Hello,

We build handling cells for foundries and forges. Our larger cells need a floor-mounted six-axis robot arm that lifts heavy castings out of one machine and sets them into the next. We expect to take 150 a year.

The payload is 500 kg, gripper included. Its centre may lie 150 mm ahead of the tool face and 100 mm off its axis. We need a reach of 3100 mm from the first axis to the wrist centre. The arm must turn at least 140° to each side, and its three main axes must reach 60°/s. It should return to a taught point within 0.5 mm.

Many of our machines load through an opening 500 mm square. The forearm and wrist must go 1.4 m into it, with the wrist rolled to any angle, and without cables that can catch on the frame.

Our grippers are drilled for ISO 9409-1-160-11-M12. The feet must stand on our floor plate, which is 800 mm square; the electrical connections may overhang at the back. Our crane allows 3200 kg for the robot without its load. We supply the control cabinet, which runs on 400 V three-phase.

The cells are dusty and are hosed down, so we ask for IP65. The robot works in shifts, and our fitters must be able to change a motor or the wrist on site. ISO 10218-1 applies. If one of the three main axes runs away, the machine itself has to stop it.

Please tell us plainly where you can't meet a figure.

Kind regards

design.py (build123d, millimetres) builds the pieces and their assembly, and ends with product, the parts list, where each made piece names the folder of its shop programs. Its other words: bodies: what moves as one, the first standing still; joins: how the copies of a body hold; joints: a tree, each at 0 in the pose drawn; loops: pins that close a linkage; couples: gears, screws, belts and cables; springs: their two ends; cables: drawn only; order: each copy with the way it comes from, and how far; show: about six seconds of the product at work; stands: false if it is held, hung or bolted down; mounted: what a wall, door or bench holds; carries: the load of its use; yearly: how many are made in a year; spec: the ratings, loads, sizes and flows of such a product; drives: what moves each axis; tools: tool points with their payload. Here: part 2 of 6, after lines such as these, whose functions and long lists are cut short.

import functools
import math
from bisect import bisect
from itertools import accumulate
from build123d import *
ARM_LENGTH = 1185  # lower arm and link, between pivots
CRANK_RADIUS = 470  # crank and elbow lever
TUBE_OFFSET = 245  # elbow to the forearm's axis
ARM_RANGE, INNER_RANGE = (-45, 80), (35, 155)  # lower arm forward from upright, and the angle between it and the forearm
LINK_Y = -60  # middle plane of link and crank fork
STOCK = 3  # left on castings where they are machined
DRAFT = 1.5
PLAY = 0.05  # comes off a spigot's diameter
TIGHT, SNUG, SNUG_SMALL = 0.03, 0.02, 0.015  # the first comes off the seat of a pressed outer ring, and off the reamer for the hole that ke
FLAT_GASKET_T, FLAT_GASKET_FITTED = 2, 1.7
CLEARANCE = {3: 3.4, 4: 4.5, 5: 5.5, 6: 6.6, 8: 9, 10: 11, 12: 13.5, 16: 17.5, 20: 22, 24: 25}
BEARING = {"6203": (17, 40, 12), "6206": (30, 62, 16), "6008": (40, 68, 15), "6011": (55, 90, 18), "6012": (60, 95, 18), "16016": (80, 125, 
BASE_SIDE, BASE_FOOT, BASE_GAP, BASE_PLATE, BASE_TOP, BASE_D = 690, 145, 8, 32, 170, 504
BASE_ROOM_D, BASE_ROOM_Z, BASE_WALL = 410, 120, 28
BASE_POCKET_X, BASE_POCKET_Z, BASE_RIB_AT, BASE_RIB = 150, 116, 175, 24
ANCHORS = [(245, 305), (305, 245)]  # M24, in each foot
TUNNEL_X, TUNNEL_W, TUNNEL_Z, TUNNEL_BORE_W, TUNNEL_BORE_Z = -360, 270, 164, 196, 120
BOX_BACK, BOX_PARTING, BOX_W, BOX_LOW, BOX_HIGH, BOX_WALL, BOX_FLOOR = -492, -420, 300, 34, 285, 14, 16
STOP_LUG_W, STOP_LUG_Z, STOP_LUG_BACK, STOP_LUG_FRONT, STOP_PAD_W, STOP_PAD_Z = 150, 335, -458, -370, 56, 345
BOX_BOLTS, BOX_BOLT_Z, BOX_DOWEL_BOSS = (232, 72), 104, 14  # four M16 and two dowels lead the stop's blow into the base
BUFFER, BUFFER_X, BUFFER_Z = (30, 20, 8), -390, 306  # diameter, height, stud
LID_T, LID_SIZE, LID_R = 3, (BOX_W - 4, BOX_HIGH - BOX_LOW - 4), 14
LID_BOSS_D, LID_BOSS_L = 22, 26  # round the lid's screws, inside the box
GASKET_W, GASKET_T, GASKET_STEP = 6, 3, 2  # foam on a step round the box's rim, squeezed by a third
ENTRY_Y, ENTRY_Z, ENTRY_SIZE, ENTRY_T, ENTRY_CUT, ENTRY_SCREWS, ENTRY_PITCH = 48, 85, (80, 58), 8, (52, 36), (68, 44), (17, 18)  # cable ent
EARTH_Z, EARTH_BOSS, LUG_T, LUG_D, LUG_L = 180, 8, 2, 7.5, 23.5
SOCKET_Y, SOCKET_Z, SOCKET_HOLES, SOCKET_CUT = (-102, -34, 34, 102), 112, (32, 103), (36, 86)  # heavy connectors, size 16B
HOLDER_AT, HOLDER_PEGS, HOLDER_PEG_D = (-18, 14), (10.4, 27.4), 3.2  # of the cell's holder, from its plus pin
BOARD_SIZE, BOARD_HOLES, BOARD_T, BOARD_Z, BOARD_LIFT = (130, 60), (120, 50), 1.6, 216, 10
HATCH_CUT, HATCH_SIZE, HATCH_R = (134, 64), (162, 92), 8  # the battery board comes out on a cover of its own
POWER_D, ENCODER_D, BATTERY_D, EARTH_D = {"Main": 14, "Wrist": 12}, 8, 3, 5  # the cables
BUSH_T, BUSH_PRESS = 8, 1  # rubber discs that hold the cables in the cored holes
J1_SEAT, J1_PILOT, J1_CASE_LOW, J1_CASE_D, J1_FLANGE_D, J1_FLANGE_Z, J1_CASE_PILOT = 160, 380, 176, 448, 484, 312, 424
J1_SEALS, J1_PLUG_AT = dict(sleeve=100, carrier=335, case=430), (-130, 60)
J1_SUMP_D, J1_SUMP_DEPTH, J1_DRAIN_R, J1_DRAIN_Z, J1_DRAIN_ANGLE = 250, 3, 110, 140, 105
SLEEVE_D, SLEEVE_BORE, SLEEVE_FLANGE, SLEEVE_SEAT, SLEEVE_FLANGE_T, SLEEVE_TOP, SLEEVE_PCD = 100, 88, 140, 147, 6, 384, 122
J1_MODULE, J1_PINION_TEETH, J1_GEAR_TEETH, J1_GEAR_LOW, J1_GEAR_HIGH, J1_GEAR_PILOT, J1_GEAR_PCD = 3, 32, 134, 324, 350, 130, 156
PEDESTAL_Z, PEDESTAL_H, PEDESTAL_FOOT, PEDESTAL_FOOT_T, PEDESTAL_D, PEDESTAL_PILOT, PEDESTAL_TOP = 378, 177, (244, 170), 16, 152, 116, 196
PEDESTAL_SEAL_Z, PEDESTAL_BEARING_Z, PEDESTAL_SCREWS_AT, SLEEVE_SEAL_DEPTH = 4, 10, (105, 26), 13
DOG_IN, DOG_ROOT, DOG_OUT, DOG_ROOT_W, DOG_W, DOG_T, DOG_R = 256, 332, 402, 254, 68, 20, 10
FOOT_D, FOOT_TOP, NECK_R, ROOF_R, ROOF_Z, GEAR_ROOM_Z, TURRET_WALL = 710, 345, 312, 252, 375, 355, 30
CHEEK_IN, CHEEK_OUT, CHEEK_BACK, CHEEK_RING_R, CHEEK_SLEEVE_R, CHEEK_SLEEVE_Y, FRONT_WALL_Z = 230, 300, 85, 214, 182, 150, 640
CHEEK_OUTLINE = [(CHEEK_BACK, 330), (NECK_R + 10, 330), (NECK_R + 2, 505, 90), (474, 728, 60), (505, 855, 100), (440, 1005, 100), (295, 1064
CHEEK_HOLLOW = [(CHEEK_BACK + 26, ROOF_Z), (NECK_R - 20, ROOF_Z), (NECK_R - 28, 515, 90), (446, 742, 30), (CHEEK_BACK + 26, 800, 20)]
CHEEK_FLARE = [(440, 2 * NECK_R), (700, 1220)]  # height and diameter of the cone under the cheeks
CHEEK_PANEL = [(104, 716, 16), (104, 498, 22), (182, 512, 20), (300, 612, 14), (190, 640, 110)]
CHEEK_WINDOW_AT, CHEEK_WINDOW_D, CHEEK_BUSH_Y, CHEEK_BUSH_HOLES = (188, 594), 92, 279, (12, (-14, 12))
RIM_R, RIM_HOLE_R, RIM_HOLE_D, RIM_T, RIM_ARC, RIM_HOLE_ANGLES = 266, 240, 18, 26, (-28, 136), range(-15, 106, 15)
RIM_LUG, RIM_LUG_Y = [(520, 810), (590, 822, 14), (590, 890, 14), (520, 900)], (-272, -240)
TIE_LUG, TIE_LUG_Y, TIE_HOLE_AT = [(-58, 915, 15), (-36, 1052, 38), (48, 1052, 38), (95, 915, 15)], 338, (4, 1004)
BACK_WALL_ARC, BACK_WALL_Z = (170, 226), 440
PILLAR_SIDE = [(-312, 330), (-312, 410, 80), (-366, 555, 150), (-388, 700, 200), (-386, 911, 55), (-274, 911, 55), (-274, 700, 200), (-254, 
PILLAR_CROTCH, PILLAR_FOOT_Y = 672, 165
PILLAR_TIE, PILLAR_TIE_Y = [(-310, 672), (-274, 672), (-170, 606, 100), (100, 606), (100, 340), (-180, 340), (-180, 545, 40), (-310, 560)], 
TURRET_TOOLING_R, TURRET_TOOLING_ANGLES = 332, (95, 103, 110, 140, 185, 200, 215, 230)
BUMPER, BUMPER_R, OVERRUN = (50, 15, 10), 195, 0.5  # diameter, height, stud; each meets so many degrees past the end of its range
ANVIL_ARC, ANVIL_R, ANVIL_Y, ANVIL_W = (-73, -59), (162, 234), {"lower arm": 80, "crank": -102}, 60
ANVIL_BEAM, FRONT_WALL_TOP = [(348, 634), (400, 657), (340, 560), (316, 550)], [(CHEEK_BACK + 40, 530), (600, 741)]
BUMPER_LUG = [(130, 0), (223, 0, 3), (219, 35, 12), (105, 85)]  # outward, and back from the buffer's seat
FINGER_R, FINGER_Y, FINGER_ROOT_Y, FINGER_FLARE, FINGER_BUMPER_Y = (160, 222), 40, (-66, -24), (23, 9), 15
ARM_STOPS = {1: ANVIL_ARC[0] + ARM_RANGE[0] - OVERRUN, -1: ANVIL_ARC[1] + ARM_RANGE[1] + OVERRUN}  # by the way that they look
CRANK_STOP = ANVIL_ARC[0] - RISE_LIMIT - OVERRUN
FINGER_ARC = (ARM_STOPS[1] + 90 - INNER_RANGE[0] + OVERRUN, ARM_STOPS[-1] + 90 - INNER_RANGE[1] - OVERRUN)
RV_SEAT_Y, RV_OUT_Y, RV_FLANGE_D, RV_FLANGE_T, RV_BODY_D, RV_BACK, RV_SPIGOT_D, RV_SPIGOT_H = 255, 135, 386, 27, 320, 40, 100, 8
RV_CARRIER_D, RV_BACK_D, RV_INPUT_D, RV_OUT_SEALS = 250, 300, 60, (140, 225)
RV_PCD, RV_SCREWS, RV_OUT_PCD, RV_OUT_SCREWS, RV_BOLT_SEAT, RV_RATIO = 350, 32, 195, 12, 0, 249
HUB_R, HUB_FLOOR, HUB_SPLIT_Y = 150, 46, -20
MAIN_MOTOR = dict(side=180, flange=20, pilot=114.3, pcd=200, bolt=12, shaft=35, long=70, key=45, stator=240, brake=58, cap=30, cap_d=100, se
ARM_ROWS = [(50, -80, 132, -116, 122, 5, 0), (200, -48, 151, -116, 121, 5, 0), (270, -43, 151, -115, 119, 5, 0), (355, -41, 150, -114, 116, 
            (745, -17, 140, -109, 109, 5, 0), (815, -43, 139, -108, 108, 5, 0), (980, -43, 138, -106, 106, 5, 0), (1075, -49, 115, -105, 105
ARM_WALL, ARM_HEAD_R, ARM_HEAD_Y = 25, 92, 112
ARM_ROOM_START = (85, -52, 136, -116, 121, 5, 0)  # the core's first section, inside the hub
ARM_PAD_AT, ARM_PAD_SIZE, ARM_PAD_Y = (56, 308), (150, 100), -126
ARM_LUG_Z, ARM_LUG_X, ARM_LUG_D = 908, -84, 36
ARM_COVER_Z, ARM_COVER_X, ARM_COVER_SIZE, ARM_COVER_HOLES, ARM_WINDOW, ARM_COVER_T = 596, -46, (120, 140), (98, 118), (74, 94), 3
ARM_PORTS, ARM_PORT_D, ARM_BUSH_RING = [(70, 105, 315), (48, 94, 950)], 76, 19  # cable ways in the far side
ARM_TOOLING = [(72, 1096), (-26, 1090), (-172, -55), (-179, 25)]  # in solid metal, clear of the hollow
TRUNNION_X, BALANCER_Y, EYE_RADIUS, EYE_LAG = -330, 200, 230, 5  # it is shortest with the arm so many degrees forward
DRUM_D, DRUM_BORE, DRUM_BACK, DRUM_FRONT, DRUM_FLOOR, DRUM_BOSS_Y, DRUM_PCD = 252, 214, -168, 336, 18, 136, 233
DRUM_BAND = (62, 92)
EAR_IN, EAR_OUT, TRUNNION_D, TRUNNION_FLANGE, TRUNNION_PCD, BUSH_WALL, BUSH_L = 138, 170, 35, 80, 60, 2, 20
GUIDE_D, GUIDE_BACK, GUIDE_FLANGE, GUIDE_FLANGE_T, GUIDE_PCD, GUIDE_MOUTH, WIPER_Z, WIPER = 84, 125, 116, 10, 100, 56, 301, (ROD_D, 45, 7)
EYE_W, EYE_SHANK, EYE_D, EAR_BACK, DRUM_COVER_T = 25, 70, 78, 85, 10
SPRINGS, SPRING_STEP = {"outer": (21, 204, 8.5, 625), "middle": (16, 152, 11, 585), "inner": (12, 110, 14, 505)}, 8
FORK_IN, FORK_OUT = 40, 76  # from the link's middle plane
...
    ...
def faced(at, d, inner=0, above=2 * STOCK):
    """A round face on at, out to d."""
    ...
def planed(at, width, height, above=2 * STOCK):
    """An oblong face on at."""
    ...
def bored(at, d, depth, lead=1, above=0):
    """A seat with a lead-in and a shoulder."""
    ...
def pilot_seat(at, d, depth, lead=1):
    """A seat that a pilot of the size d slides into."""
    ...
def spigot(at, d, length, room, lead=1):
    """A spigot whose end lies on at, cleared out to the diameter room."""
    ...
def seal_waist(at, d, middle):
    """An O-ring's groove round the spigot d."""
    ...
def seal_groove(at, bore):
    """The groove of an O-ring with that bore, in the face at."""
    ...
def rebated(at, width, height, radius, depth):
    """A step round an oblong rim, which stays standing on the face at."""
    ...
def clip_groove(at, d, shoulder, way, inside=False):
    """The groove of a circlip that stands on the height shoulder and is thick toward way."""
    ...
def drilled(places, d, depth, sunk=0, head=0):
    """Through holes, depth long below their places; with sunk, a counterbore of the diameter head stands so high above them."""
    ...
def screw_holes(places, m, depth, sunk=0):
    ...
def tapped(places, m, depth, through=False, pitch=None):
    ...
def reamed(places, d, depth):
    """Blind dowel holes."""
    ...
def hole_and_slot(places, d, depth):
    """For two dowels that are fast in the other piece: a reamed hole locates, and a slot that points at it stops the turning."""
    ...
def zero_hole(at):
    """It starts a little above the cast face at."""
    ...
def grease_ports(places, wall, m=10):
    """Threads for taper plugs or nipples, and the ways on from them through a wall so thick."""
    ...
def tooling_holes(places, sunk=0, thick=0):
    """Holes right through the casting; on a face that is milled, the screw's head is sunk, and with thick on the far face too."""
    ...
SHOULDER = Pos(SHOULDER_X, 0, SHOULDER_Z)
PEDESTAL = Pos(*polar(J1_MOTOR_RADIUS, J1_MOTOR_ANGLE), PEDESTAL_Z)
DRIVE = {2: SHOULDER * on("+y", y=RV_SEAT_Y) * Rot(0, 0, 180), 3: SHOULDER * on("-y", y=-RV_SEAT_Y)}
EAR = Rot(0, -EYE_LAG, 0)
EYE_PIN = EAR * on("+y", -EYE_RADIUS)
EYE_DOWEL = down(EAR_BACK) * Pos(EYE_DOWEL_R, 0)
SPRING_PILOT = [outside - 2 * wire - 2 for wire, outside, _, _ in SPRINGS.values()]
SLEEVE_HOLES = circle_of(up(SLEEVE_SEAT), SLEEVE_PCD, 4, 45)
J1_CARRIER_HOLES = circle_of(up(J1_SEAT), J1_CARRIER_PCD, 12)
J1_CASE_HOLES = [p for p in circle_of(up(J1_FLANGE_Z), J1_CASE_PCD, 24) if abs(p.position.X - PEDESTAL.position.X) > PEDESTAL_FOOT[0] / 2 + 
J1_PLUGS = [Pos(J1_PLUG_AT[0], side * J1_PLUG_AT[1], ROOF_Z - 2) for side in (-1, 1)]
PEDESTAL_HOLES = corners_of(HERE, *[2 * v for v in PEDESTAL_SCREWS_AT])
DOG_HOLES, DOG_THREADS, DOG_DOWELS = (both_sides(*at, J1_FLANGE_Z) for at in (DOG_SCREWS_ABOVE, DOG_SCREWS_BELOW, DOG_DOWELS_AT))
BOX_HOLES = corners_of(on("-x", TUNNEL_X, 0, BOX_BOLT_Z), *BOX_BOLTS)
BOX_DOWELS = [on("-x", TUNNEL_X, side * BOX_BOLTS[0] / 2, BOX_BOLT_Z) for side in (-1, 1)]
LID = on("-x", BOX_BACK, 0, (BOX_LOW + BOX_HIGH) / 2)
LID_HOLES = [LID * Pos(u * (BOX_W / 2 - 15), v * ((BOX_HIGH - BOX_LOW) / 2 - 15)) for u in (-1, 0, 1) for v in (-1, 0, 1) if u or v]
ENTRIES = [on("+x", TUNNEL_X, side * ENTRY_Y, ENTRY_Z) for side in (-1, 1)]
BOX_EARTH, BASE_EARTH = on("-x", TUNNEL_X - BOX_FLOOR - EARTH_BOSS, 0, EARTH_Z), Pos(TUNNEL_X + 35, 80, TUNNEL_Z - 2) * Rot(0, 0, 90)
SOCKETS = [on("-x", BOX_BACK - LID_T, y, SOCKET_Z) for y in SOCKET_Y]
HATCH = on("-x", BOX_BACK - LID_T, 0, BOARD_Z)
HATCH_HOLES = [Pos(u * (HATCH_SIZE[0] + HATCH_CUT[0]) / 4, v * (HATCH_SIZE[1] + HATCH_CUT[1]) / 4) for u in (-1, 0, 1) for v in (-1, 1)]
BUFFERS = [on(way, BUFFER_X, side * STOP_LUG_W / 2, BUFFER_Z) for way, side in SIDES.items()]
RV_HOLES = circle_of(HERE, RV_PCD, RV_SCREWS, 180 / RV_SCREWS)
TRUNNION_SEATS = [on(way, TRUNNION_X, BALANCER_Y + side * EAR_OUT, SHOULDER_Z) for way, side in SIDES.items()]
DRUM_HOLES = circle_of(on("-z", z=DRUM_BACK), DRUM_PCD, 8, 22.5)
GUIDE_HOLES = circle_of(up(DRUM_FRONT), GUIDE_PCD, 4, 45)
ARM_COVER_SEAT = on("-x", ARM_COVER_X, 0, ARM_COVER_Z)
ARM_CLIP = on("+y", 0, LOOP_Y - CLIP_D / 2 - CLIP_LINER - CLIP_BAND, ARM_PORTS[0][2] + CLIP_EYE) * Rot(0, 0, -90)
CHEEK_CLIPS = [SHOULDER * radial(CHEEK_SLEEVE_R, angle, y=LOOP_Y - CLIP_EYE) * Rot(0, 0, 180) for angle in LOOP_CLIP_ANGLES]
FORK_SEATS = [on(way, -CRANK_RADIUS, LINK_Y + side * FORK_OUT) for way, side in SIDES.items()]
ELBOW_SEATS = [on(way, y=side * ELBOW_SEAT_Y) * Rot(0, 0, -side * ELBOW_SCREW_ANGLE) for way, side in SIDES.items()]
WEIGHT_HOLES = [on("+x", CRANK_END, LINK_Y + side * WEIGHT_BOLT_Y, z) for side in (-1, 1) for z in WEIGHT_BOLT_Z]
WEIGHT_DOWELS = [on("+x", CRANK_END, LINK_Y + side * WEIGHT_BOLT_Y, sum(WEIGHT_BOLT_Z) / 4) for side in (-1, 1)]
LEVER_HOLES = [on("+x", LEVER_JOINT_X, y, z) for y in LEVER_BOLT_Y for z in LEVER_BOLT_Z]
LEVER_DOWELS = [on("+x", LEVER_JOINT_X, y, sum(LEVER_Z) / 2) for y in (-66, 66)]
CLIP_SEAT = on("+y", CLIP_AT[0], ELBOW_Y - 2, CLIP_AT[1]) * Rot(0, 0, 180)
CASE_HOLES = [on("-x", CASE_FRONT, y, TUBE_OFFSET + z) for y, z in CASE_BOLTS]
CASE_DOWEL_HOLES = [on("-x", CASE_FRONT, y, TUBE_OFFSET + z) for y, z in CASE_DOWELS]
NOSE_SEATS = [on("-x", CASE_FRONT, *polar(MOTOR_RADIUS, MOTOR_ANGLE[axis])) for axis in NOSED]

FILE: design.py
J1_DRAIN = Rot(0, 0, J1_DRAIN_ANGLE) * on("+x", BASE_D / 2 - 1, 0, J1_DRAIN_Z)
NECK_PORTS = [on(way, NECK_BOSS_X) * up(NECK_BOSS_Z) for way in ("+z", "-z")]
SIDE_PORTS = [Pos(0, side * 26, SIDE_COVER_T) for side in (-1, 1)]
BARREL_PORTS = [on("+x", BARREL_BACK + BARREL_EAR + 2, 140, side * 56) for side in (-1, 1)]
J6_PORT = up(J6_OUT_X + 5)
ELBOW_PORTS = [radial(ARM_HEAD_R, angle, z=ARM_LENGTH) for angle in HEAD_PORTS]
EYE_PORTS = [radial(LINK_EYE_R, angle, z=z) for z, angles in LINK_PORTS.items() for angle in angles]
TUBE_PLUG, TUBE_VENT = on("-y", TUBE_PLUG_X, -TUBE_FLANGE_D / 2), Pos(VENT_X, 0, TUBE_D / 2)


def bumper_seat(angle, way, y):
    """The top of its buffer lies on the ray at that angle, and looks toward greater angles if way is 1."""
    return Rot(0, -angle, 0) * on("+z" if way > 0 else "-z", BUMPER_R, y, -way * BUMPER[1])


def bumper_lug(angle, way, near, far):
    return slab([(r, -way * (BUMPER[1] + back), *corner) for r, back, *corner in BUMPER_LUG], near, far, 2).moved(Rot(0, -angle, 0))


ARM_BUMPERS = [bumper_seat(angle, way, y) for way, angle in ARM_STOPS.items() for y in (FINGER_BUMPER_Y, ANVIL_Y["lower arm"])]
CRANK_BUMPER = bumper_seat(CRANK_STOP, 1, ANVIL_Y["crank"])


# ---------------------------------------------------------------- Base
@functools.cache
def base_skin():
    parting = up(BASE_GAP)
    with BuildPart() as base:
        add(prism(centred(BASE_SIDE, BASE_SIDE, 16), parting, BASE_PLATE - BASE_GAP, 4, DRAFT, False))
        for foot in corners_of(on("-z", z=BASE_GAP), BASE_SIDE - BASE_FOOT, BASE_SIDE - BASE_FOOT):
            add(prism(centred(BASE_FOOT - 1, BASE_FOOT - 1, 16), foot, BASE_GAP + STOCK, 0, 2 * DRAFT))
        spun([(0, BASE_GAP), (BASE_D + 4, BASE_GAP), (BASE_D - 4, BASE_TOP + STOCK, 10), (0, BASE_TOP + STOCK)])
        add(prism(centred(2 * BASE_POCKET_X, BASE_SIDE - 8, 20), parting, BASE_POCKET_Z - BASE_GAP, 14, DRAFT, False))
        add(prism(oblong(TUNNEL_X - STOCK - 2.5, -150, -TUNNEL_W / 2, TUNNEL_W / 2, 8), parting, TUNNEL_Z - BASE_GAP, 3, 1.1, False))
        rib = prism(oblong(140, BASE_SIDE / 2 - 8, -BASE_RIB / 2 - 2, BASE_RIB / 2 + 2), parting, BASE_TOP - 2 * BASE_GAP, 0, DRAFT)
        rib = rib.split(Plane((BASE_RIB_AT, 0, BASE_TOP - 10), z_dir=(3, 0, 4)), Keep.BOTTOM)
        add([rib.moved(Rot(0, 0, turn) * Pos(0, side * BASE_RIB_AT, 0)) for turn in (0, 90, 180, 270) for side in (-1, 1)])
    return base.part


@functools.cache
def base_room():
    """Open to the floor, to the tunnel and to the cable sleeve."""
    with BuildPart() as room:
        spun([(0, -40), (BASE_ROOM_D, -40), (BASE_ROOM_D, BASE_ROOM_Z, 20), (SLEEVE_BORE, BASE_ROOM_Z, 10), (SLEEVE_BORE, BASE_TOP + 40), (0, BASE_TOP + 40)])
        add(prism(centred(2 * (BASE_POCKET_X - BASE_WALL), BASE_SIDE - 2 * BASE_WALL - 14, 16), up(-40), 40 + BASE_POCKET_Z - BASE_WALL, 10, 0, False))
        add(prism(oblong(-TUNNEL_BORE_W / 2, TUNNEL_BORE_W / 2, BASE_PLATE, TUNNEL_BORE_Z, 16), on("+x", TUNNEL_X - 40), 240))
    return room.part


def base_casting():
    return base_skin() - base_room()


def make_base():
    with BuildPart() as base:
        add(base_casting())
        tooling_holes([Pos(310, y, BASE_PLATE) for y in (-100, 100)] + [Pos(0, y, BASE_POCKET_Z) for y in (-292, 292)])
        for foot in corners_of(on("-z"), BASE_SIDE - BASE_FOOT, BASE_SIDE - BASE_FOOT):
            planed(foot, BASE_FOOT + 8, BASE_FOOT + 8)
        faced(up(BASE_TOP), BASE_D + 4, above=8)
        pilot_seat(up(BASE_TOP), J1_PILOT, BASE_TOP - J1_SEAT)
        bored(up(J1_SEAT), J1_SUMP_D, J1_SUMP_DEPTH, 0)
        sump = up(J1_SEAT - J1_SUMP_DEPTH)
        pilot_seat(sump, SLEEVE_FLANGE, sump.position.Z - SLEEVE_SEAT)
        drilled([sump * Pos(*polar(J1_DRAIN_R, J1_DRAIN_ANGLE))], 12, sump.position.Z - J1_DRAIN_Z)
        grease_ports([J1_DRAIN], BASE_D / 2 - J1_DRAIN_R + 7, 16)
        seal_groove(up(J1_SEAT), J1_SEALS["carrier"])
        seal_groove(up(SLEEVE_SEAT), J1_SEALS["sleeve"])
        tapped(J1_CARRIER_HOLES, 16, 27)
        faced(BASE_EARTH, 56)
        tapped([BASE_EARTH], 8, 14)
        tapped(SLEEVE_HOLES, 6, 13)
        screw_holes([Pos(u * x, v * y, BASE_PLATE - 2) for x, y in ANCHORS for u in (-1, 1) for v in (-1, 1)], 24, BASE_PLATE - 2, 3)
        planed(on("-x", TUNNEL_X, 0, TUNNEL_Z / 2 + 4), TUNNEL_W + 10, TUNNEL_Z + 4, 8)
        tapped(BOX_HOLES, 16, 30)
        reamed(BOX_DOWELS, 16 - TIGHT, 21)
    return base.part


@functools.cache
def connector_box_skin():
    parting = on("+x", BOX_PARTING)
    with BuildPart() as box:
        add(drafted(oblong(-BOX_W / 2, BOX_W / 2, BOX_LOW, BOX_HIGH, 16), parting, TUNNEL_X + STOCK - BOX_PARTING, BOX_PARTING - BOX_BACK + STOCK))
        lug = oblong(-STOP_LUG_W / 2 - STOCK - 1.5, STOP_LUG_W / 2 + STOCK + 1.5, BOX_HIGH - 10, STOP_LUG_Z, 9)
        add(drafted(lug, parting, STOP_LUG_FRONT - BOX_PARTING, BOX_PARTING - STOP_LUG_BACK, 5))
        add(drafted(oblong(-STOP_PAD_W / 2, STOP_PAD_W / 2, STOP_LUG_Z - 8, STOP_PAD_Z, 4), parting, STOP_LUG_FRONT - BOX_PARTING - 2, 8))
    return box.part


@functools.cache
def connector_box_room():
    """Open to the lid, with two windows for the cable entries."""
    with BuildPart() as room:
        inside = oblong(BOX_WALL - BOX_W / 2, BOX_W / 2 - BOX_WALL, BOX_LOW + BOX_WALL, BOX_HIGH - BOX_WALL, 8)
        extrude(outline(inside, on("+x", BOX_BACK - 30)), amount=TUNNEL_X - BOX_FLOOR - BOX_BACK + 30)
        for place in LID_HOLES:
            boss(place, LID_BOSS_D, -LID_BOSS_L, 31, Mode.SUBTRACT)
        for place in BOX_DOWELS:
            add(prism(centred(48, 34, 14), place * Pos(math.copysign(7, -place.position.Y), 0, BOX_FLOOR - 5), BOX_DOWEL_BOSS + 5), mode=Mode.SUBTRACT)
        boss(BOX_EARTH, 24, -EARTH_BOSS - 5, STOCK, Mode.SUBTRACT)
        add([prism(centred(*ENTRY_CUT, 4), entry * up(-BOX_FLOOR - 5), 50) for entry in ENTRIES])
        add(prism(centred(50, STOP_LUG_W - 50, 12), Pos((STOP_LUG_BACK + STOP_LUG_FRONT) / 2, 0, BOX_HIGH - 20), STOP_LUG_Z - BOX_HIGH + 4))
    return room.part


def connector_box_casting():
    return connector_box_skin() - connector_box_room()


def make_connector_box():
    with BuildPart() as box:
        add(connector_box_casting())
        tooling_holes([on("+x", TUNNEL_X, y, 150) for y in (-70, 70)], 6)
        for way, x in (("+x", TUNNEL_X), ("-x", BOX_BACK)):
            planed(on(way, x, 0, (BOX_LOW + BOX_HIGH) / 2), BOX_W + 8, BOX_HIGH - BOX_LOW + 8)
        screw_holes(lifted(BOX_HOLES, BOX_FLOOR - 2), 16, BOX_FLOOR - 2, 3)
        hole_and_slot([p * down() for p in BOX_DOWELS], 16, 21)
        rebated(LID, *[size - 2 * GASKET_W for size in LID_SIZE], LID_R - GASKET_W, GASKET_STEP)
        tapped(LID_HOLES, 6, 14)
        tapped([p for entry in ENTRIES for p in corners_of(entry, *ENTRY_SCREWS)], 5, 9)
        faced(BOX_EARTH, 36)
        tapped([BOX_EARTH], 8, 13)
        for place in BUFFERS:
            faced(place, BUFFER[0] + 4)
        tapped(BUFFERS, BUFFER[2], 15)
        zero_hole(Pos(STOP_LUG_FRONT - 12, 0, STOP_PAD_Z - 1))
    return box.part


def make_connector_lid():
    on_lid = lambda places: [(LID.inverse() * p).position for p in places]
    with BuildPart() as lid:
        with BuildSketch():
            RectangleRounded(*LID_SIZE, LID_R)
            for places, d in ((LID_HOLES, CLEARANCE[6]), ([p for s in SOCKETS for p in corners_of(s, *SOCKET_HOLES)], CLEARANCE[4])):
                with Locations([(p.X, p.Y) for p in on_lid(places)]):
                    Circle(d / 2, mode=Mode.SUBTRACT)
            for places, size in ((SOCKETS, SOCKET_CUT), ([HATCH], HATCH_CUT)):
                with Locations([(p.X, p.Y) for p in on_lid(places)]):
                    RectangleRounded(*size, 3, mode=Mode.SUBTRACT)
        extrude(amount=LID_T)
        tapped([Pos(p) for p in on_lid([HATCH * p for p in HATCH_HOLES])], 4, LID_T, through=True)
    return lid.part


def make_battery_cover():
    with BuildPart() as cover:
        with BuildSketch():
            RectangleRounded(*HATCH_SIZE, HATCH_R)
            with Locations(HATCH_HOLES):
                Circle(CLEARANCE[4] / 2, mode=Mode.SUBTRACT)
            with GridLocations(*BOARD_HOLES, 2, 2):
                Circle(CLEARANCE[3] / 2, mode=Mode.SUBTRACT)
        extrude(amount=LID_T)
    return cover.part


def flat_gasket(size, radius, window, holes, m):
    with BuildPart() as gasket:
        with BuildSketch():
            RectangleRounded(*size, radius)
            RectangleRounded(*window, 3, mode=Mode.SUBTRACT)
            with Locations(holes):
                Circle(CLEARANCE[m] / 2, mode=Mode.SUBTRACT)
        extrude(amount=FLAT_GASKET_T)
    return gasket.part


def make_battery_gasket():
    return flat_gasket(HATCH_SIZE, HATCH_R, HATCH_CUT, HATCH_HOLES, 4)


def make_lid_gasket():
    with BuildPart() as gasket:
        with BuildSketch():
            RectangleRounded(*LID_SIZE, LID_R)
            RectangleRounded(*[size - 2 * GASKET_W for size in LID_SIZE], LID_R - GASKET_W, mode=Mode.SUBTRACT)
        extrude(amount=GASKET_T)
    return gasket.part


def cable_bush(port, holes):
    """A rubber disc for a cored hole, with a hole (x, y, diameter) for each cable. The fitter slits it from the rim to each hole; the slits are left out."""
    with BuildPart() as bush:
        with BuildSketch():
            Circle((port + BUSH_PRESS) / 2)
            for x, y, d in holes:
                with Locations((x, y)):
                    Circle(d / 2, mode=Mode.SUBTRACT)
        extrude(amount=BUSH_T)
    return bush.part


def make_cheek_bush():  # the far one has two holes to spare
    across, heights = CHEEK_BUSH_HOLES
    return cable_bush(CHEEK_WINDOW_D, [(side * across, z, d) for side in (-1, 1) for z, d in zip(heights, (POWER_D["Main"], ENCODER_D))])


def make_arm_bush():
    return cable_bush(ARM_PORT_D, [(*polar(ARM_BUSH_RING, 60 * k), (ENCODER_D, POWER_D["Wrist"])[k % 2]) for k in range(6)])


def make_battery_board():
    with BuildPart() as board:
        with BuildSketch():
            Rectangle(*BOARD_SIZE)
            with GridLocations(*BOARD_HOLES, 2, 2):
                Circle(1.6, mode=Mode.SUBTRACT)
            with Locations([(HOLDER_AT[0] + peg, HOLDER_AT[1]) for peg in HOLDER_PEGS]):
                Circle(HOLDER_PEG_D / 2, mode=Mode.SUBTRACT)
        extrude(amount=BOARD_T)
    return board.part

# ---------------------------------------------------------------- Turret
def turret_cheeks():
    (low, neck), (high, wide) = CHEEK_FLARE
    with BuildPart() as hollow:
        add(slab(CHEEK_HOLLOW, TURRET_WALL - CHEEK_OUT, CHEEK_OUT - TURRET_WALL))
        spun([(0, 300), (neck - 2 * TURRET_WALL, 300), (neck - 2 * TURRET_WALL, low + 14, 40), (wide - 2 * TURRET_WALL, high + 14), (0, 1200)], mode=Mode.INTERSECT)
        boss(SHOULDER * on("+y"), 2 * CHEEK_RING_R, -400, 400, Mode.SUBTRACT)
    with BuildPart() as cheeks:
        add(slab(CHEEK_OUTLINE, -CHEEK_OUT, CHEEK_OUT, 12))
        spun([(0, 300), (neck, 300), (neck, low, 30), (wide, high), (wide, 1200), (0, 1200)], mode=Mode.INTERSECT)
        add(hollow.part, mode=Mode.SUBTRACT)
        add(slab(ANVIL_BEAM, TURRET_WALL - CHEEK_OUT - 4, CHEEK_OUT - TURRET_WALL + 4))
        add(slab([(0, ROOF_Z), (CHEEK_BACK + 40, ROOF_Z), *FRONT_WALL_TOP, (600, 1200), (0, 1200)], -CHEEK_IN, CHEEK_IN), mode=Mode.SUBTRACT)
        # the lower arm's buffers meet the far anvil, and the crank's meets the near one
        add([slab(wedge(ANVIL_R, ANVIL_ARC), y - ANVIL_W / 2, y + ANVIL_W / 2, 2).moved(SHOULDER) for y in ANVIL_Y.values()])
        for way, side in SIDES.items():
            add(slab(CHEEK_PANEL, *sorted((side * (CHEEK_OUT - 8), side * (CHEEK_OUT + 20))), 5), mode=Mode.SUBTRACT)
            boss(on(way, CHEEK_WINDOW_AT[0], 0, CHEEK_WINDOW_AT[1]), CHEEK_WINDOW_D, CHEEK_IN - 10, CHEEK_OUT + 10, Mode.SUBTRACT)
            ring = [(0, CHEEK_SLEEVE_Y), (2 * CHEEK_SLEEVE_R, CHEEK_SLEEVE_Y, 6), (2 * CHEEK_SLEEVE_R, CHEEK_IN - 2, 3), (2 * CHEEK_RING_R + 2, CHEEK_IN - 2, 6), (2 * CHEEK_RING_R + 2, CHEEK_OUT + 2, 8), (0, CHEEK_OUT + 2)]
            spun(ring, SHOULDER * on(way))
    return cheeks.part


def turret_pillar():
    """The fork that the balancer hangs in."""
    near, far = BALANCER_Y - EAR_OUT + STOCK, BALANCER_Y + EAR_OUT - STOCK
    front = [(near, 320), (PILLAR_FOOT_Y, 320), (PILLAR_FOOT_Y, 430, 80), (far, PILLAR_CROTCH - 10, 60), (far, 930), (BALANCER_Y + EAR_IN, 930), (BALANCER_Y + EAR_IN, PILLAR_CROTCH, 40), (BALANCER_Y - EAR_IN, PILLAR_CROTCH, 40), (BALANCER_Y - EAR_IN, 930), (near, 930)]
    pocket = [(near + 28, ROOF_Z, 10), (PILLAR_FOOT_Y - 28, ROOF_Z, 10), (PILLAR_FOOT_Y - 28, 440, 60), (far - 44, PILLAR_CROTCH - 26, 10), (near + 28, PILLAR_CROTCH - 26, 15)]
    with BuildPart() as pillar:
        add(slab(PILLAR_SIDE, near, far, 7))
        add(prism(front, on("+x", -420), 220), mode=Mode.INTERSECT)
        add(prism(pocket, on("+x", -420), 128), mode=Mode.SUBTRACT)
        for seat in TRUNNION_SEATS:
            boss(seat, TRUNNION_FLANGE + 10, -10, STOCK)
        add(slab(PILLAR_TIE, *PILLAR_TIE_Y, 6))
    return pillar.part


@functools.cache
def turret_casting():
    under, rim_y = J1_FLANGE_Z + STOCK, 4 - CHEEK_OUT
    with BuildPart() as rim:
        spun([(0, 0), (2 * RIM_R, 0, 6), (2 * RIM_R, RIM_T, 6), (0, RIM_T)], SHOULDER * on("+y", y=rim_y))
        add(prism(sector(RIM_R, *RIM_ARC), SHOULDER * on("-y"), CHEEK_OUT), mode=Mode.INTERSECT)
        add(prism(oblong(CHEEK_BACK + 8, 600, 700, 1200), on("-y"), CHEEK_OUT), mode=Mode.INTERSECT)
    with BuildPart() as wall:
        spun([(2 * (NECK_R - TURRET_WALL), 330), (2 * NECK_R, 330), (2 * NECK_R, BACK_WALL_Z, 10), (2 * (NECK_R - TURRET_WALL), BACK_WALL_Z, 10)])
        add(prism(sector(NECK_R, *BACK_WALL_ARC), HERE, 500), mode=Mode.INTERSECT)
    with BuildPart() as turret:
        spun([(0, under - 2 * STOCK), (J1_FLANGE_D + 8, under - 2 * STOCK), (J1_FLANGE_D + 20, under), (FOOT_D, under, 6), (FOOT_D, FOOT_TOP, 10), (2 * ROOF_R + 10, FOOT_TOP, 8), (2 * ROOF_R, ROOF_Z, 8), (0, ROOF_Z)])
        add([turret_cheeks(), turret_pillar(), rim.part, wall.part])
        add(slab(RIM_LUG, *RIM_LUG_Y, 5))
        add(slab(TIE_LUG, TIE_LUG_Y, TIE_LUG_Y + 26, 6))
        add(slab(oblong(46, 96, 922, 990, 10), CHEEK_OUT - 30, TIE_LUG_Y + 10))
        add(prism(centred(*PEDESTAL_FOOT, PEDESTAL_FOOT[1] / 2 - 1), PEDESTAL * up(-40), 40 + STOCK))
        add(prism(oblong(DOG_IN, DOG_ROOT, -DOG_ROOT_W / 2, DOG_ROOT_W / 2, 2 * DOG_R), up(J1_FLANGE_Z - STOCK), 14))
        # the room of the J1 gears, and the cored seats
        spun([(0, 300), (J1_CASE_PILOT - 2 * STOCK, 300), (J1_CASE_PILOT - 2 * STOCK, GEAR_ROOM_Z, 4), (SLEEVE_D + 8, GEAR_ROOM_Z), (SLEEVE_D + 8, 400), (0, 400)], mode=Mode.SUBTRACT)
        boss(PEDESTAL, PEDESTAL_PILOT - 2 * STOCK, J1_GEAR_LOW - 4 - PEDESTAL_Z, 10, Mode.SUBTRACT)
        for seat in DRIVE.values():
            relief, cored, wide = RV_BODY_D + 8, RV_BODY_D - 2 * STOCK, RV_FLANGE_D + 6 - 2 * STOCK
            spun([(0, -120), (relief, -120), (relief, -28), (cored, -22), (cored, STOCK), (wide, STOCK), (wide, 60), (0, 60)], seat, Mode.SUBTRACT)
    return turret.part


def make_turret():
    with BuildPart() as turret:
        add(turret_casting())
        tooling_holes([Pos(*polar(TURRET_TOOLING_R, angle), FOOT_TOP) for angle in TURRET_TOOLING_ANGLES])
        tooling_holes([on("-y", -338, 0, 740)])
        underside = on("-z", z=J1_FLANGE_Z)
        faced(underside, J1_FLANGE_D + 24)
        pilot_seat(underside, J1_CASE_PILOT, 10)
        seal_groove(underside, J1_SEALS["case"])
        bored(on("-z", z=GEAR_ROOM_Z), SLEEVE_D + 20, SLEEVE_SEAL_DEPTH)
        planed(underside * Pos((DOG_IN + DOG_ROOT) / 2, 0), DOG_ROOT - DOG_IN + 8, DOG_ROOT_W + 8)
        tapped([p * down() for p in DOG_THREADS], 16, 34)
        reamed([p * down() for p in DOG_DOWELS], 16 - TIGHT, 21)
        planed(PEDESTAL, PEDESTAL_FOOT[0] + 4, PEDESTAL_FOOT[1] + 4)
        pilot_seat(PEDESTAL, PEDESTAL_PILOT, 10)
        tapped([PEDESTAL * p for p in PEDESTAL_HOLES], 12, 18)
        for plug in J1_PLUGS:
            faced(plug, 36)
        tapped(J1_PLUGS, 16, ROOF_Z - 2 - GEAR_ROOM_Z, through=True, pitch=1.5)
        screw_holes(lifted(J1_CASE_HOLES, ROOF_Z - 2 - J1_FLANGE_Z), 12, ROOF_Z - 2 - J1_FLANGE_Z, 3)
        screw_holes(lifted(DOG_HOLES, FOOT_TOP - 2 - J1_FLANGE_Z), 16, FOOT_TOP - 2 - J1_FLANGE_Z, 3)
        for seat in DRIVE.values():
            bored(seat * up(CHEEK_OUT + 2 - RV_SEAT_Y), RV_FLANGE_D + 6, CHEEK_OUT + 2 - RV_SEAT_Y)
            pilot_seat(seat, RV_BODY_D, 28)
            tapped([seat * p for p in RV_HOLES], 12, RV_SEAT_Y - CHEEK_IN + 2)
        for seat in TRUNNION_SEATS:
            faced(seat, TRUNNION_FLANGE + 14)
            bored(seat, TRUNNION_D, EAR_OUT - EAR_IN + 0.5)
            tapped(circle_of(seat, TRUNNION_PCD, 4, 45), 8, 16)
        drilled([SHOULDER * on("-y", y=4 - CHEEK_OUT) * Pos(*polar(RIM_HOLE_R, angle)) for angle in RIM_HOLE_ANGLES], RIM_HOLE_D, RIM_T)
        drilled([on("+y", TIE_HOLE_AT[0], TIE_LUG_Y + 26, TIE_HOLE_AT[1])], 25, 26)
        tapped(CHEEK_CLIPS, 6, 12)
        zero_hole(Pos(16 - FOOT_D / 2, 0, FOOT_TOP))
        for side in (-1, 1):
            zero_hole(SHOULDER * radial(CHEEK_SLEEVE_R, 0, y=side * (CHEEK_SLEEVE_Y + 15)))
    return turret.part


@functools.cache
def pedestal_casting():
    top = PEDESTAL_H + STOCK
    with BuildPart() as pedestal:
        add(prism(centred(*PEDESTAL_FOOT, PEDESTAL_FOOT[1] / 2 - 1), up(-STOCK), PEDESTAL_FOOT_T + STOCK + 2, 2, 0, False))
        spun([(0, -8 - STOCK), (PEDESTAL_PILOT + 2 * STOCK, -8 - STOCK), (PEDESTAL_PILOT + 2 * STOCK, 5), (PEDESTAL_D, 5), (PEDESTAL_D, 85, 60), (PEDESTAL_TOP - 12, top - 22), (0, top - 22)])
        loft([outline(centred(130, 130, 60), up(top - 80)), outline(centred(PEDESTAL_TOP - 14, PEDESTAL_TOP - 14, 22), up(top - 22))])
        add(prism(centred(PEDESTAL_TOP - 8, PEDESTAL_TOP - 8, 20), up(top - 24), 24))
        seat = BEARING["6011"][1] - 2 * STOCK
        spun([(0, -20), (seat, -20), (seat, 25), (seat - 2, 25), (seat - 2, 36), (MAIN_MOTOR["pilot"] - 2 * STOCK, 50), (MAIN_MOTOR["pilot"] - 2 * STOCK, top + 5), (0, top + 5)], mode=Mode.SUBTRACT)
    return pedestal.part


def make_pedestal():
    _, seat, width = BEARING["6011"]
    with BuildPart() as pedestal:
        add(pedestal_casting())
        below, above = on("-z", z=-8), up(PEDESTAL_H)
        skimmed(below, [(PEDESTAL_PILOT - PLAY, 0, 1), (PEDESTAL_PILOT - PLAY, -8)], PEDESTAL_FOOT[0] + 6)
        skimmed(below, [(seat, 0, 1), (seat, -8 - PEDESTAL_BEARING_Z - width)], seat - 10)
        skimmed(above, [(MAIN_MOTOR["pilot"], 0, 1), (MAIN_MOTOR["pilot"], -8)], MAIN_MOTOR["pilot"] - 10)
        faced(below, PEDESTAL_PILOT + 8)
        faced(above, 260)
        seal_waist(below, PEDESTAL_PILOT, PEDESTAL_SEAL_Z - 8)
        seal_groove(above, MAIN_MOTOR["seal"])
        clip_groove(HERE, seat, PEDESTAL_BEARING_Z, -1, inside=True)
        screw_holes(lifted(PEDESTAL_HOLES, PEDESTAL_FOOT_T), 12, PEDESTAL_FOOT_T, 3)
        tapped(circle_of(above, MAIN_MOTOR["pcd"], 4, 45), 12, 24)
    return pedestal.part


# ---------------------------------------------------------------- Lower arm, crank, counterweight and link
ARM_LOFT = Plane((0, 0, 0), (0, 0, 1), (0, 1, 0))


def crank_clearance(grown=0):
    """What the lower arm leaves free for the crank's hub, and for its web with the arm folded."""
    with BuildPart() as free:
        edge, near = 2 * (HUB_R + 6 + grown), HUB_SPLIT_Y + 4 + grown
        spun([(0, -200), (edge + 240, -200), (edge, near - 26, 12), (edge, near), (0, near)], on("+y"))
        add(slab([(x, z + grown * (z > 0)) for x, z in CRANK_SWEEP], -200, near).moved(Rot(0, 90 - INNER_RANGE[0], 0)))
    return free.part


def output_face(at):
    """The seat of a shoulder reducer's carrier, sealed on both sides of its bolts."""
    faced(at, 2 * HUB_R + 2)
    pilot_seat(at, RV_SPIGOT_D, RV_SPIGOT_H + 1)
    for bore in RV_OUT_SEALS:
        seal_groove(at, bore)
    tapped(circle_of(at, RV_OUT_PCD, RV_OUT_SCREWS), 20, 34)


@functools.cache
def lower_arm_skin():
    near, bore = HUB_SPLIT_Y, BEARING["61840"][0]
    with BuildPart() as arm:
        add(lofted(ARM_ROWS, ARM_LOFT))
        add(prism(centred(*ARM_PAD_SIZE, ARM_PAD_SIZE[1] / 2 - 1), on("-y", ARM_PAD_AT[0], -80, ARM_PAD_AT[1]), -80 - ARM_PAD_Y, 8, 4 * DRAFT, False))
        add(crank_clearance(), mode=Mode.SUBTRACT)
        tip = near - BEARING["61840"][2] - STOCK
        spun([(0, tip), (bore + 2 * STOCK, tip), (bore + 2 * STOCK + 2, near - STOCK), (bore + 16, near - STOCK), (bore + 18, near + 6), (2 * HUB_R + 2, near + 6, 4), (2 * HUB_R + 4, 0), (2 * HUB_R - 4, RV_OUT_Y + STOCK, 8), (0, RV_OUT_Y + STOCK)], on("+y"))
        spun([(0, -ARM_HEAD_Y - STOCK), (2 * ARM_HEAD_R - 6, -ARM_HEAD_Y - STOCK, 5), (2 * ARM_HEAD_R, 0), (2 * ARM_HEAD_R - 6, ARM_HEAD_Y + STOCK, 5), (0, ARM_HEAD_Y + STOCK)], on("+y", z=ARM_LENGTH))
        spun([(0, 20), (ARM_LUG_D + 4, 20), (ARM_LUG_D, -ARM_LUG_X, 5), (0, -ARM_LUG_X)], on("-x", z=ARM_LUG_Z))
        add(prism(centred(*ARM_COVER_SIZE, 12), ARM_COVER_SEAT * up(-30), 30 + STOCK))
        # the lugs of the stops, the cable clip's post and the balancer's ear
        add([bumper_lug(angle, way, near + 8, ANVIL_Y["lower arm"] + ANVIL_W / 2) for way, angle in ARM_STOPS.items()])
        spun([(0, -78), (34, -78), (24, 0, 2), (0, 0)], ARM_CLIP)
        add(slab([(-90, 92), (-EYE_RADIUS - 44, 36, 34), (-EYE_RADIUS - 44, -36, 34), (-90, -92)], EAR_BACK, RV_OUT_Y - 4, 6).moved(EAR))
        spun([(0, EAR_BACK - STOCK), (80, EAR_BACK - STOCK), (80, 172, 6), (48, 178), (46, BALANCER_Y - EYE_W / 2 + STOCK), (0, BALANCER_Y - EYE_W / 2 + STOCK)], EYE_PIN)
    return arm.part


@functools.cache
def lower_arm_room():
    """One core from the hub to below the head, with its windows."""
    with BuildPart() as room:
        add(lofted([ARM_ROOM_START, *ARM_ROWS[2:-2]], ARM_LOFT, ARM_WALL, 26))
        add(crank_clearance(ARM_WALL), mode=Mode.SUBTRACT)
        boss(on("+y"), 2 * HUB_R - 10, RV_OUT_Y - HUB_FLOOR - 6, 200, Mode.SUBTRACT)
        spun([(0, -90), (160, -90), (160, 10, 6), (2 * HUB_R - 76, 10, 12), (2 * HUB_R - 76, RV_OUT_Y - HUB_FLOOR, 12), (80, RV_OUT_Y - HUB_FLOOR, 8), (80, 180), (0, 180)], on("+y"))
        add(prism(centred(*ARM_WINDOW, 16), ARM_COVER_SEAT * up(-60), 90))
        for x, _, z in ARM_PORTS:
            boss(on("+y", x, 0, z), ARM_PORT_D, 40, 150)
        boss(on("+y", z=ARM_LENGTH), BEARING["30216"][1] - 14, -150, 150)
    return room.part


@functools.cache
def lower_arm_casting():
    return lower_arm_skin() - lower_arm_room()


def make_lower_arm():
    (bore, _, width), (_, cup, stack) = BEARING["61840"], BEARING["30216"]
    with BuildPart() as arm:
        add(lower_arm_casting())
        tooling_holes([on("-y", x, 0, z) for x, z in ARM_TOOLING])
        output, tip, pin = on("+y", y=RV_OUT_Y), on("-y", y=HUB_SPLIT_Y - width), EYE_PIN * up(BALANCER_Y - EYE_W / 2)
        output_face(output)
        faced(tip, bore + 12)
        spigot(tip, bore + SNUG, width, bore + 48)
        faced(pin, 52)
        faced(EYE_PIN * down(EAR_BACK), 84)
        reamed([EYE_PIN * EYE_DOWEL], 6, 10)
        bored(pin, TRUNNION_D, BALANCER_Y - EYE_W / 2 - EAR_BACK + 0.5)
        for way, side in SIDES.items():
            seat = on(way, 0, side * ARM_HEAD_Y, ARM_LENGTH)
            faced(seat, 2 * ARM_HEAD_R)
            bored(seat, cup - TIGHT, ARM_HEAD_Y - (ELBOW_SEAT_Y - ELBOW_STUB["long"] - stack))
        planed(ARM_COVER_SEAT, *[size + 8 for size in ARM_COVER_SIZE])
        tapped(corners_of(ARM_COVER_SEAT, *ARM_COVER_HOLES), 6, 12)
        tapped([ARM_CLIP], 6, 12)
        tapped(ARM_BUMPERS, BUMPER[2], 18)
        grease_ports(ELBOW_PORTS, ARM_HEAD_R - cup / 2 + 9)
        zero_hole(radial(HUB_R - 1, 0, y=RV_OUT_Y - 14))
    return arm.part


def make_arm_cover():
    with BuildPart() as cover:
        with BuildSketch():
            RectangleRounded(*ARM_COVER_SIZE, 12)
            with GridLocations(*ARM_COVER_HOLES, 2, 2):
                Circle(CLEARANCE[6] / 2, mode=Mode.SUBTRACT)
        extrude(amount=ARM_COVER_T)
    return cover.part


def make_arm_gasket():
    return flat_gasket(ARM_COVER_SIZE, 12, ARM_WINDOW, corners_of(HERE, *ARM_COVER_HOLES), 6)


def fork_bosses():
    """Pads and cored holes for the link's stubs."""
    for seat in FORK_SEATS:
        boss(seat, LINK_STUB["flange"] + 5, -12, STOCK)
    boss(FORK_SEATS[0], LINK_STUB["pilot"] - 2 * STOCK, -2 * FORK_OUT - 10, 10, Mode.SUBTRACT)


def stub_seat(seat, stub, wall):
    faced(seat, stub["flange"] + 10)
    pilot_seat(seat, stub["pilot"], wall + 0.5)
    tapped(circle_of(seat, stub["pcd"], 6), stub["bolt"], 2 * stub["bolt"] + 2)


@functools.cache
def crank_casting():
    near, far, cup = LINK_Y - FORK_OUT + STOCK, LINK_Y + FORK_OUT - STOCK, BEARING["61840"][1]
    with BuildPart() as crank:
        add(slab(CRANK_OUTLINE, near, far, 9))
        add(prism([(20, HUB_SPLIT_Y - 4), (-290, HUB_SPLIT_Y - 4, 60), (-385, far + 4), (20, far + 4)], up(-150), 300), mode=Mode.SUBTRACT)
        add(prism(oblong(CRANK_END + CRANK_FLANGE_T, 72 - CRANK_RADIUS, LINK_Y - FORK_IN, LINK_Y + FORK_IN, 10), up(-150), 300), mode=Mode.SUBTRACT)
        add(slab(CRANK_POCKET, near + 30, far + 20, 10), mode=Mode.SUBTRACT)
        add(prism(oblong(LINK_Y - CRANK_FLANGE_W / 2, LINK_Y + CRANK_FLANGE_W / 2, *CRANK_FLANGE_Z, 14), on("+x", CRANK_END - STOCK), CRANK_FLANGE_T + STOCK + 2, 3, 0, False))
        add(prism(centred(CRANK_FLANGE_W - 2 * CRANK_RAIL, 240), on("-x", CRANK_END + 1.5, LINK_Y), 10), mode=Mode.SUBTRACT)
        add([slab(way, LINK_Y - FORK_IN + 4, LINK_Y + FORK_IN - 4) for way in (CRANK_THROAT, LINK_NOTCH)], mode=Mode.SUBTRACT)
        spun([(0, -RV_OUT_Y - STOCK), (2 * HUB_R, -RV_OUT_Y - STOCK, 8), (2 * HUB_R, HUB_SPLIT_Y + STOCK, 8), (0, HUB_SPLIT_Y + STOCK)], on("+y"))
        # the lug that stops the forearm's rise, and the finger that meets the lower arm's buffers
        add(bumper_lug(CRANK_STOP, 1, ANVIL_Y["crank"] - ANVIL_W / 2, ANVIL_Y["crank"] + ANVIL_W / 2))
        (start, end), finger = FINGER_ARC, wedge(FINGER_R, FINGER_ARC)
        add(slab([polar(HUB_R - 10, start - FINGER_FLARE[0]), *finger[1:3], polar(HUB_R - 10, end + FINGER_FLARE[1])], *FINGER_ROOT_Y))
        add(slab(finger, FINGER_ROOT_Y[1], FINGER_Y))
        floor = HUB_FLOOR - RV_OUT_Y
        spun([(0, -150), (80, -150), (80, floor, 8), (cup - 16, floor, 12), (cup - 16, HUB_SPLIT_Y - 22), (cup - 2 * STOCK, HUB_SPLIT_Y - 22), (cup - 2 * STOCK, 0), (0, 0)], on("+y"), Mode.SUBTRACT)
        fork_bosses()
    return crank.part


def make_crank():
    _, cup, width = BEARING["61840"]
    with BuildPart() as crank:
        add(crank_casting())
        output, inner = on("-y", y=-RV_OUT_Y), on("+y", y=HUB_SPLIT_Y)
        output_face(output)
        faced(inner, 2 * HUB_R + 2)
        bored(inner, cup, width + 0.5)  # the ring floats: the two reducers fix the hubs
        for seat in FORK_SEATS:
            stub_seat(seat, LINK_STUB, FORK_OUT - FORK_IN)
        for way, side in SIDES.items():  # both faces of each rail
            edge = on(way, CRANK_END + CRANK_FLANGE_T / 2, LINK_Y + side * CRANK_FLANGE_W / 2, sum(CRANK_FLANGE_Z) / 2) * Rot(0, 0, 90)
            rebated(edge, CRANK_FLANGE_Z[1] - CRANK_FLANGE_Z[0] + 12, CRANK_FLANGE_T, 4, CRANK_RAIL + 2)
        screw_holes([p * down() for p in WEIGHT_HOLES], 16, CRANK_FLANGE_T)
        reamed([p * down() for p in WEIGHT_DOWELS], 16 - TIGHT, CRANK_FLANGE_T + 1)
        tapped([CRANK_BUMPER], BUMPER[2], 18)
        zero_hole(radial(HUB_R, 0, y=14 - RV_OUT_Y))
    return crank.part


@functools.cache
def counterweight_skin():
    with BuildPart() as weight:
        add(drafted(WEIGHT_OUTLINE, on("-y", y=LINK_Y), WEIGHT_W / 2 + LINK_Y, WEIGHT_W / 2 - LINK_Y, 18))
        add(drafted(oblong(CRANK_END - 40, CRANK_END + STOCK + 2.5, CRANK_FLANGE_Z[0] - 4, CRANK_FLANGE_Z[1] - 4, 6), on("-y", y=LINK_Y), CRANK_FLANGE_W / 2 + 4, CRANK_FLANGE_W / 2 + 4))
        panel = prism(WEIGHT_PANEL, on("-y", y=WEIGHT_W / 2 + 1), 6, 0, 30)
        add([panel, panel.mirror(Plane.XZ)], mode=Mode.SUBTRACT)
    return weight.part


@functools.cache
def counterweight_room():
    with BuildPart() as room:
        middles = [(k - WEIGHT_SLOTS // 2) * WEIGHT_PITCH for k in range(WEIGHT_SLOTS)]
        add([slab(WEIGHT_CORE, y - WEIGHT_SLOT / 2, y + WEIGHT_SLOT / 2, 6) for y in middles])
        add(slab(oblong(WEIGHT_BACK - 40, WEIGHT_BACK, -200, 160), -WEIGHT_W / 2, WEIGHT_W / 2))  # a flat back to stand on
        add(slab(LINK_NOTCH, LINK_Y - FORK_IN + 4, LINK_Y + FORK_IN - 4))
        add(slab(WEIGHT_RECESS, -WEIGHT_PITCH, WEIGHT_PITCH, 6))
    return room.part


def counterweight_casting():
    return counterweight_skin() - counterweight_room()


def make_counterweight():
    with BuildPart() as weight:
        add(counterweight_casting())
        tooling_holes([on("+x", CRANK_END, side * 4 * WEIGHT_PITCH, z) for side in (-1, 1) for z in (-40, 40)])
        planed(on("+x", CRANK_END, LINK_Y, sum(CRANK_FLANGE_Z) / 2 - 4), CRANK_FLANGE_W + 18, CRANK_FLANGE_Z[1] - CRANK_FLANGE_Z[0] + 10, 8)
        tapped(WEIGHT_HOLES, 16, 34)
        hole_and_slot(WEIGHT_DOWELS, 16, 21)
        tapped(both_sides(*WEIGHT_EYE_AT), 16, 36)
    return weight.part


@functools.cache
def link_skin():
    with BuildPart() as link:
        add(drafted(LINK_OUTLINE, on("-y"), LINK_T / 2, LINK_T / 2, 9))
        for z in (0, ARM_LENGTH):
            spun([(0, -LINK_EYE_Y - STOCK), (2 * LINK_EYE_R - 3, -LINK_EYE_Y - STOCK, 5), (2 * LINK_EYE_R, 0), (2 * LINK_EYE_R - 3, LINK_EYE_Y + STOCK, 5), (0, LINK_EYE_Y + STOCK)], on("+y", z=z))
        spun([(0, -LINK_EYE_Y - STOCK), (32, -LINK_EYE_Y - STOCK), (35, 0), (32, LINK_EYE_Y + STOCK), (0, LINK_EYE_Y + STOCK)], on("+y", LINK_GATE[0], 0, LINK_GATE[1]))
        x, z = LINK_HOLES[0]
        spun([(0, -LINK_T / 2 - 5), (32, -LINK_T / 2 - 5), (40, 0), (32, LINK_T / 2 + 5), (0, LINK_T / 2 + 5)], on("+y", x, 0, z))
    return link.part


@functools.cache
def link_room():
    with BuildPart() as room:
        for z in (0, ARM_LENGTH):
            boss(on("+y", z=z), BEARING["30209"][1] - 9, -70, 70)
    return room.part


def link_casting():
    return link_skin() - link_room()


def make_link():
    _, cup, stack = BEARING["30209"]
    with BuildPart() as link:
        add(link_casting())
        tooling_holes([on("-y", x, 0, z) for x, z in LINK_HOLES])
        grease_ports(EYE_PORTS, LINK_EYE_R - cup / 2 + 7)
        for way, side in SIDES.items():
            for z in (0, ARM_LENGTH):
                seat = on(way, 0, side * LINK_EYE_Y, z)
                faced(seat, 2 * LINK_EYE_R + 22)
                bored(seat, cup - TIGHT, LINK_EYE_Y - (FORK_OUT - LINK_STUB["long"] - stack))
    return link.part


# ---------------------------------------------------------------- Balancer drum
DRUM_SEATS = [on(way, side * DRUM_BOSS_Y) for way, side in (("-x", -1), ("+x", 1))]

@functools.cache
def drum_casting():
    floor, back, cored = DRUM_FRONT - DRUM_FLOOR, DRUM_BACK - STOCK, GUIDE_D - 2 * STOCK
    steps = [spot for k in (1, 0) for spot in ((SPRING_PILOT[k] - 4, floor - (k + 1) * SPRING_STEP), (SPRING_PILOT[k] - 1, floor - k * SPRING_STEP))]
    with BuildPart() as drum:
        spun([(DRUM_BORE, back), (DRUM_D, back), (DRUM_D, DRUM_FRONT - 2, 22), (GUIDE_FLANGE + 18, DRUM_FRONT - 2), (GUIDE_FLANGE + 14, DRUM_FRONT + STOCK), (cored, DRUM_FRONT + STOCK), (cored, floor - 2 * SPRING_STEP), *steps, (DRUM_BORE, floor, 4)])
        spun([(DRUM_BORE + 10, -40), (DRUM_D - 2, -40), (DRUM_D + 14, -26, 8), (DRUM_D + 14, 26, 8), (DRUM_D - 2, 40), (DRUM_BORE + 10, 40)])
        spun([(DRUM_D - 4, DRUM_BAND[0]), (DRUM_D + 10, DRUM_BAND[0] + 3, 3), (DRUM_D + 10, DRUM_BAND[1] - 3, 3), (DRUM_D - 4, DRUM_BAND[1])])
        for seat in DRUM_SEATS:
            boss(seat, 74, -22, STOCK)
    return drum.part


def make_drum():
    with BuildPart() as drum:
        add(drum_casting())
        back, front = on("-z", z=DRUM_BACK), up(DRUM_FRONT)
        skimmed(back, [(DRUM_BORE + 4, 0, 1), (DRUM_BORE + 4, -6)], DRUM_BORE - 4)
        skimmed(front, [(GUIDE_D, 0, 1), (GUIDE_D, -DRUM_FLOOR - 2 * SPRING_STEP - 0.5)], GUIDE_D - 2 * STOCK - 2)
        faced(back, DRUM_D + 4)
        faced(front, GUIDE_FLANGE + 22)
        tapped(DRUM_HOLES, 6, 14)
        tapped(GUIDE_HOLES, 6, 15)
        for seat in DRUM_SEATS:
            faced(seat, 78)
            bored(seat, TRUNNION_D + 2 * BUSH_WALL, BUSH_L + 1)
    return drum.part


# ---------------------------------------------------------------- Elbow housing, lever, gear case and forearm tubes
def tube_boss(x, z=0):
    spun([(0, TUBE_BORE / 2 + 4), (28, TUBE_BORE / 2 + 4), (22, TUBE_BOSS_Z, 3), (0, TUBE_BOSS_Z)], Pos(x, 0, z))


def tube_socket(at):
    """The threads and the dowel hole that take the next tube."""
    tapped(circle_of(at, TUBE_PCD, TUBE_SCREWS, 180 / TUBE_SCREWS), 12, 24)
    reamed([at * Pos(0, TUBE_PCD / 2)], 8, 12)


@functools.cache
def elbow_housing_casting():
    axis, front, back = on("+x", z=TUBE_OFFSET), TUBE_JOINTS[0] + STOCK, CASE_FRONT - STOCK
    with BuildPart() as housing:
        add(slab(ELBOW_OUTLINE, -ELBOW_Y, ELBOW_Y, 12))
        add(prism([(-90, -ELBOW_Y + 2), (LEVER_JOINT_X - STOCK, -160), (LEVER_JOINT_X - STOCK, 140), (-90, ELBOW_Y - 2)], up(LEVER_Z[0]), LEVER_Z[1] - LEVER_Z[0]))
        add(prism(oblong(back, -80, -ELBOW_IN - 20, ELBOW_IN + 20), up(LEVER_Z[1] - 2), 40))
        add(slab(ELBOW_GAP, -ELBOW_IN, ELBOW_IN), mode=Mode.SUBTRACT)
        for seat in ELBOW_SEATS:
            spun([(0, ELBOW_BOSS_Y - ELBOW_SEAT_Y), (160, ELBOW_BOSS_Y - ELBOW_SEAT_Y, 5), (176, -30), (ELBOW_STUB["flange"] + 4, -20), (ELBOW_STUB["flange"] + 4, STOCK), (0, STOCK)], seat)
        spun([(0, -100), (TUBE_D, -100), (TUBE_D, 150, 20), (TUBE_FLANGE_D, 178, 12), (TUBE_FLANGE_D, front), (0, front)], axis)
        add(prism(CASE_OUTLINE, axis * up(back), CASE_SEAT_T + STOCK, 5, 0, False))
        add(slab([(-92, TUBE_OFFSET + 80), (-92, TUBE_OFFSET + 172), (-56, TUBE_OFFSET + 96), (-56, TUBE_OFFSET + 80)], -10, 10))
        for x in TUBE_BOSSES[:2]:
            tube_boss(x, TUBE_OFFSET)
        seat = BEARING["6012"][1]
        spun([(0, back - 5), (seat - 9, back - 5), (seat - 9, -74), (TUBE_BORE, -74, 12), (TUBE_BORE, front + 5), (0, front + 5)], axis, Mode.SUBTRACT)
        boss(on("+y"), ELBOW_STUB["pilot"] - 2 * STOCK, -200, 200, Mode.SUBTRACT)
    return housing.part


def make_elbow_housing():
    _, cup, width = BEARING["6012"]
    with BuildPart() as housing:
        add(elbow_housing_casting())
        front, back = on("+x", TUBE_JOINTS[0], 0, TUBE_OFFSET), on("-x", CASE_FRONT, 0, TUBE_OFFSET)
        tooling_holes([on("-y", x, 0, z) for x, z in ((-60, 90), (-60, 138), (85, 120))])
        tooling_holes([on("-x", CASE_FRONT, side * 52, TUBE_OFFSET + 178) for side in (-1, 1)], 6)
        for seat in ELBOW_SEATS:
            stub_seat(seat, ELBOW_STUB, ELBOW_SEAT_Y - ELBOW_BOSS_Y)
        faced(front, TUBE_FLANGE_D + 4)
        pilot_seat(front, TUBE_PILOT, TUBE_SPIGOT + 1)
        tube_socket(front)
        planed(back * Pos(0, 52), 362, 322)
        bored(back, cup, ROLL_BEARING_X + width - CASE_FRONT)
        clip_groove(back, cup, CASE_FRONT - ROLL_BEARING_X, 1, inside=True)
        for seat in NOSE_SEATS:
            bored(up(TUBE_OFFSET) * seat, BEARING["6008"][1], NOSE_BEARING_X + BEARING["6008"][2] + 1 - CASE_FRONT, 0.5)
        tapped(CASE_HOLES, 10, 17)
        reamed(CASE_DOWEL_HOLES, 8, 12)
        planed(on("-x", LEVER_JOINT_X, -10, sum(LEVER_Z) / 2), 316, LEVER_Z[1] - LEVER_Z[0] + 8)
        drilled([p * Rot(180, 0, 0) for p in LEVER_HOLES], CLEARANCE[16], 30)
        reamed([p * Rot(180, 0, 0) for p in LEVER_DOWELS], 12, 16)
        faced(CLIP_SEAT, 36)
        tapped([CLIP_SEAT], 6, 15)
        tapped([Pos(x, 0, TUBE_OFFSET + TUBE_BOSS_Z) for x in TUBE_BOSSES[:2]], 8, 14)
        for port, d in ((TUBE_PLUG, TUBE_FLANGE_D), (TUBE_VENT, TUBE_D)):
            grease_ports([up(TUBE_OFFSET) * port], (d - TUBE_BORE) / 2 + 1)
    return housing.part
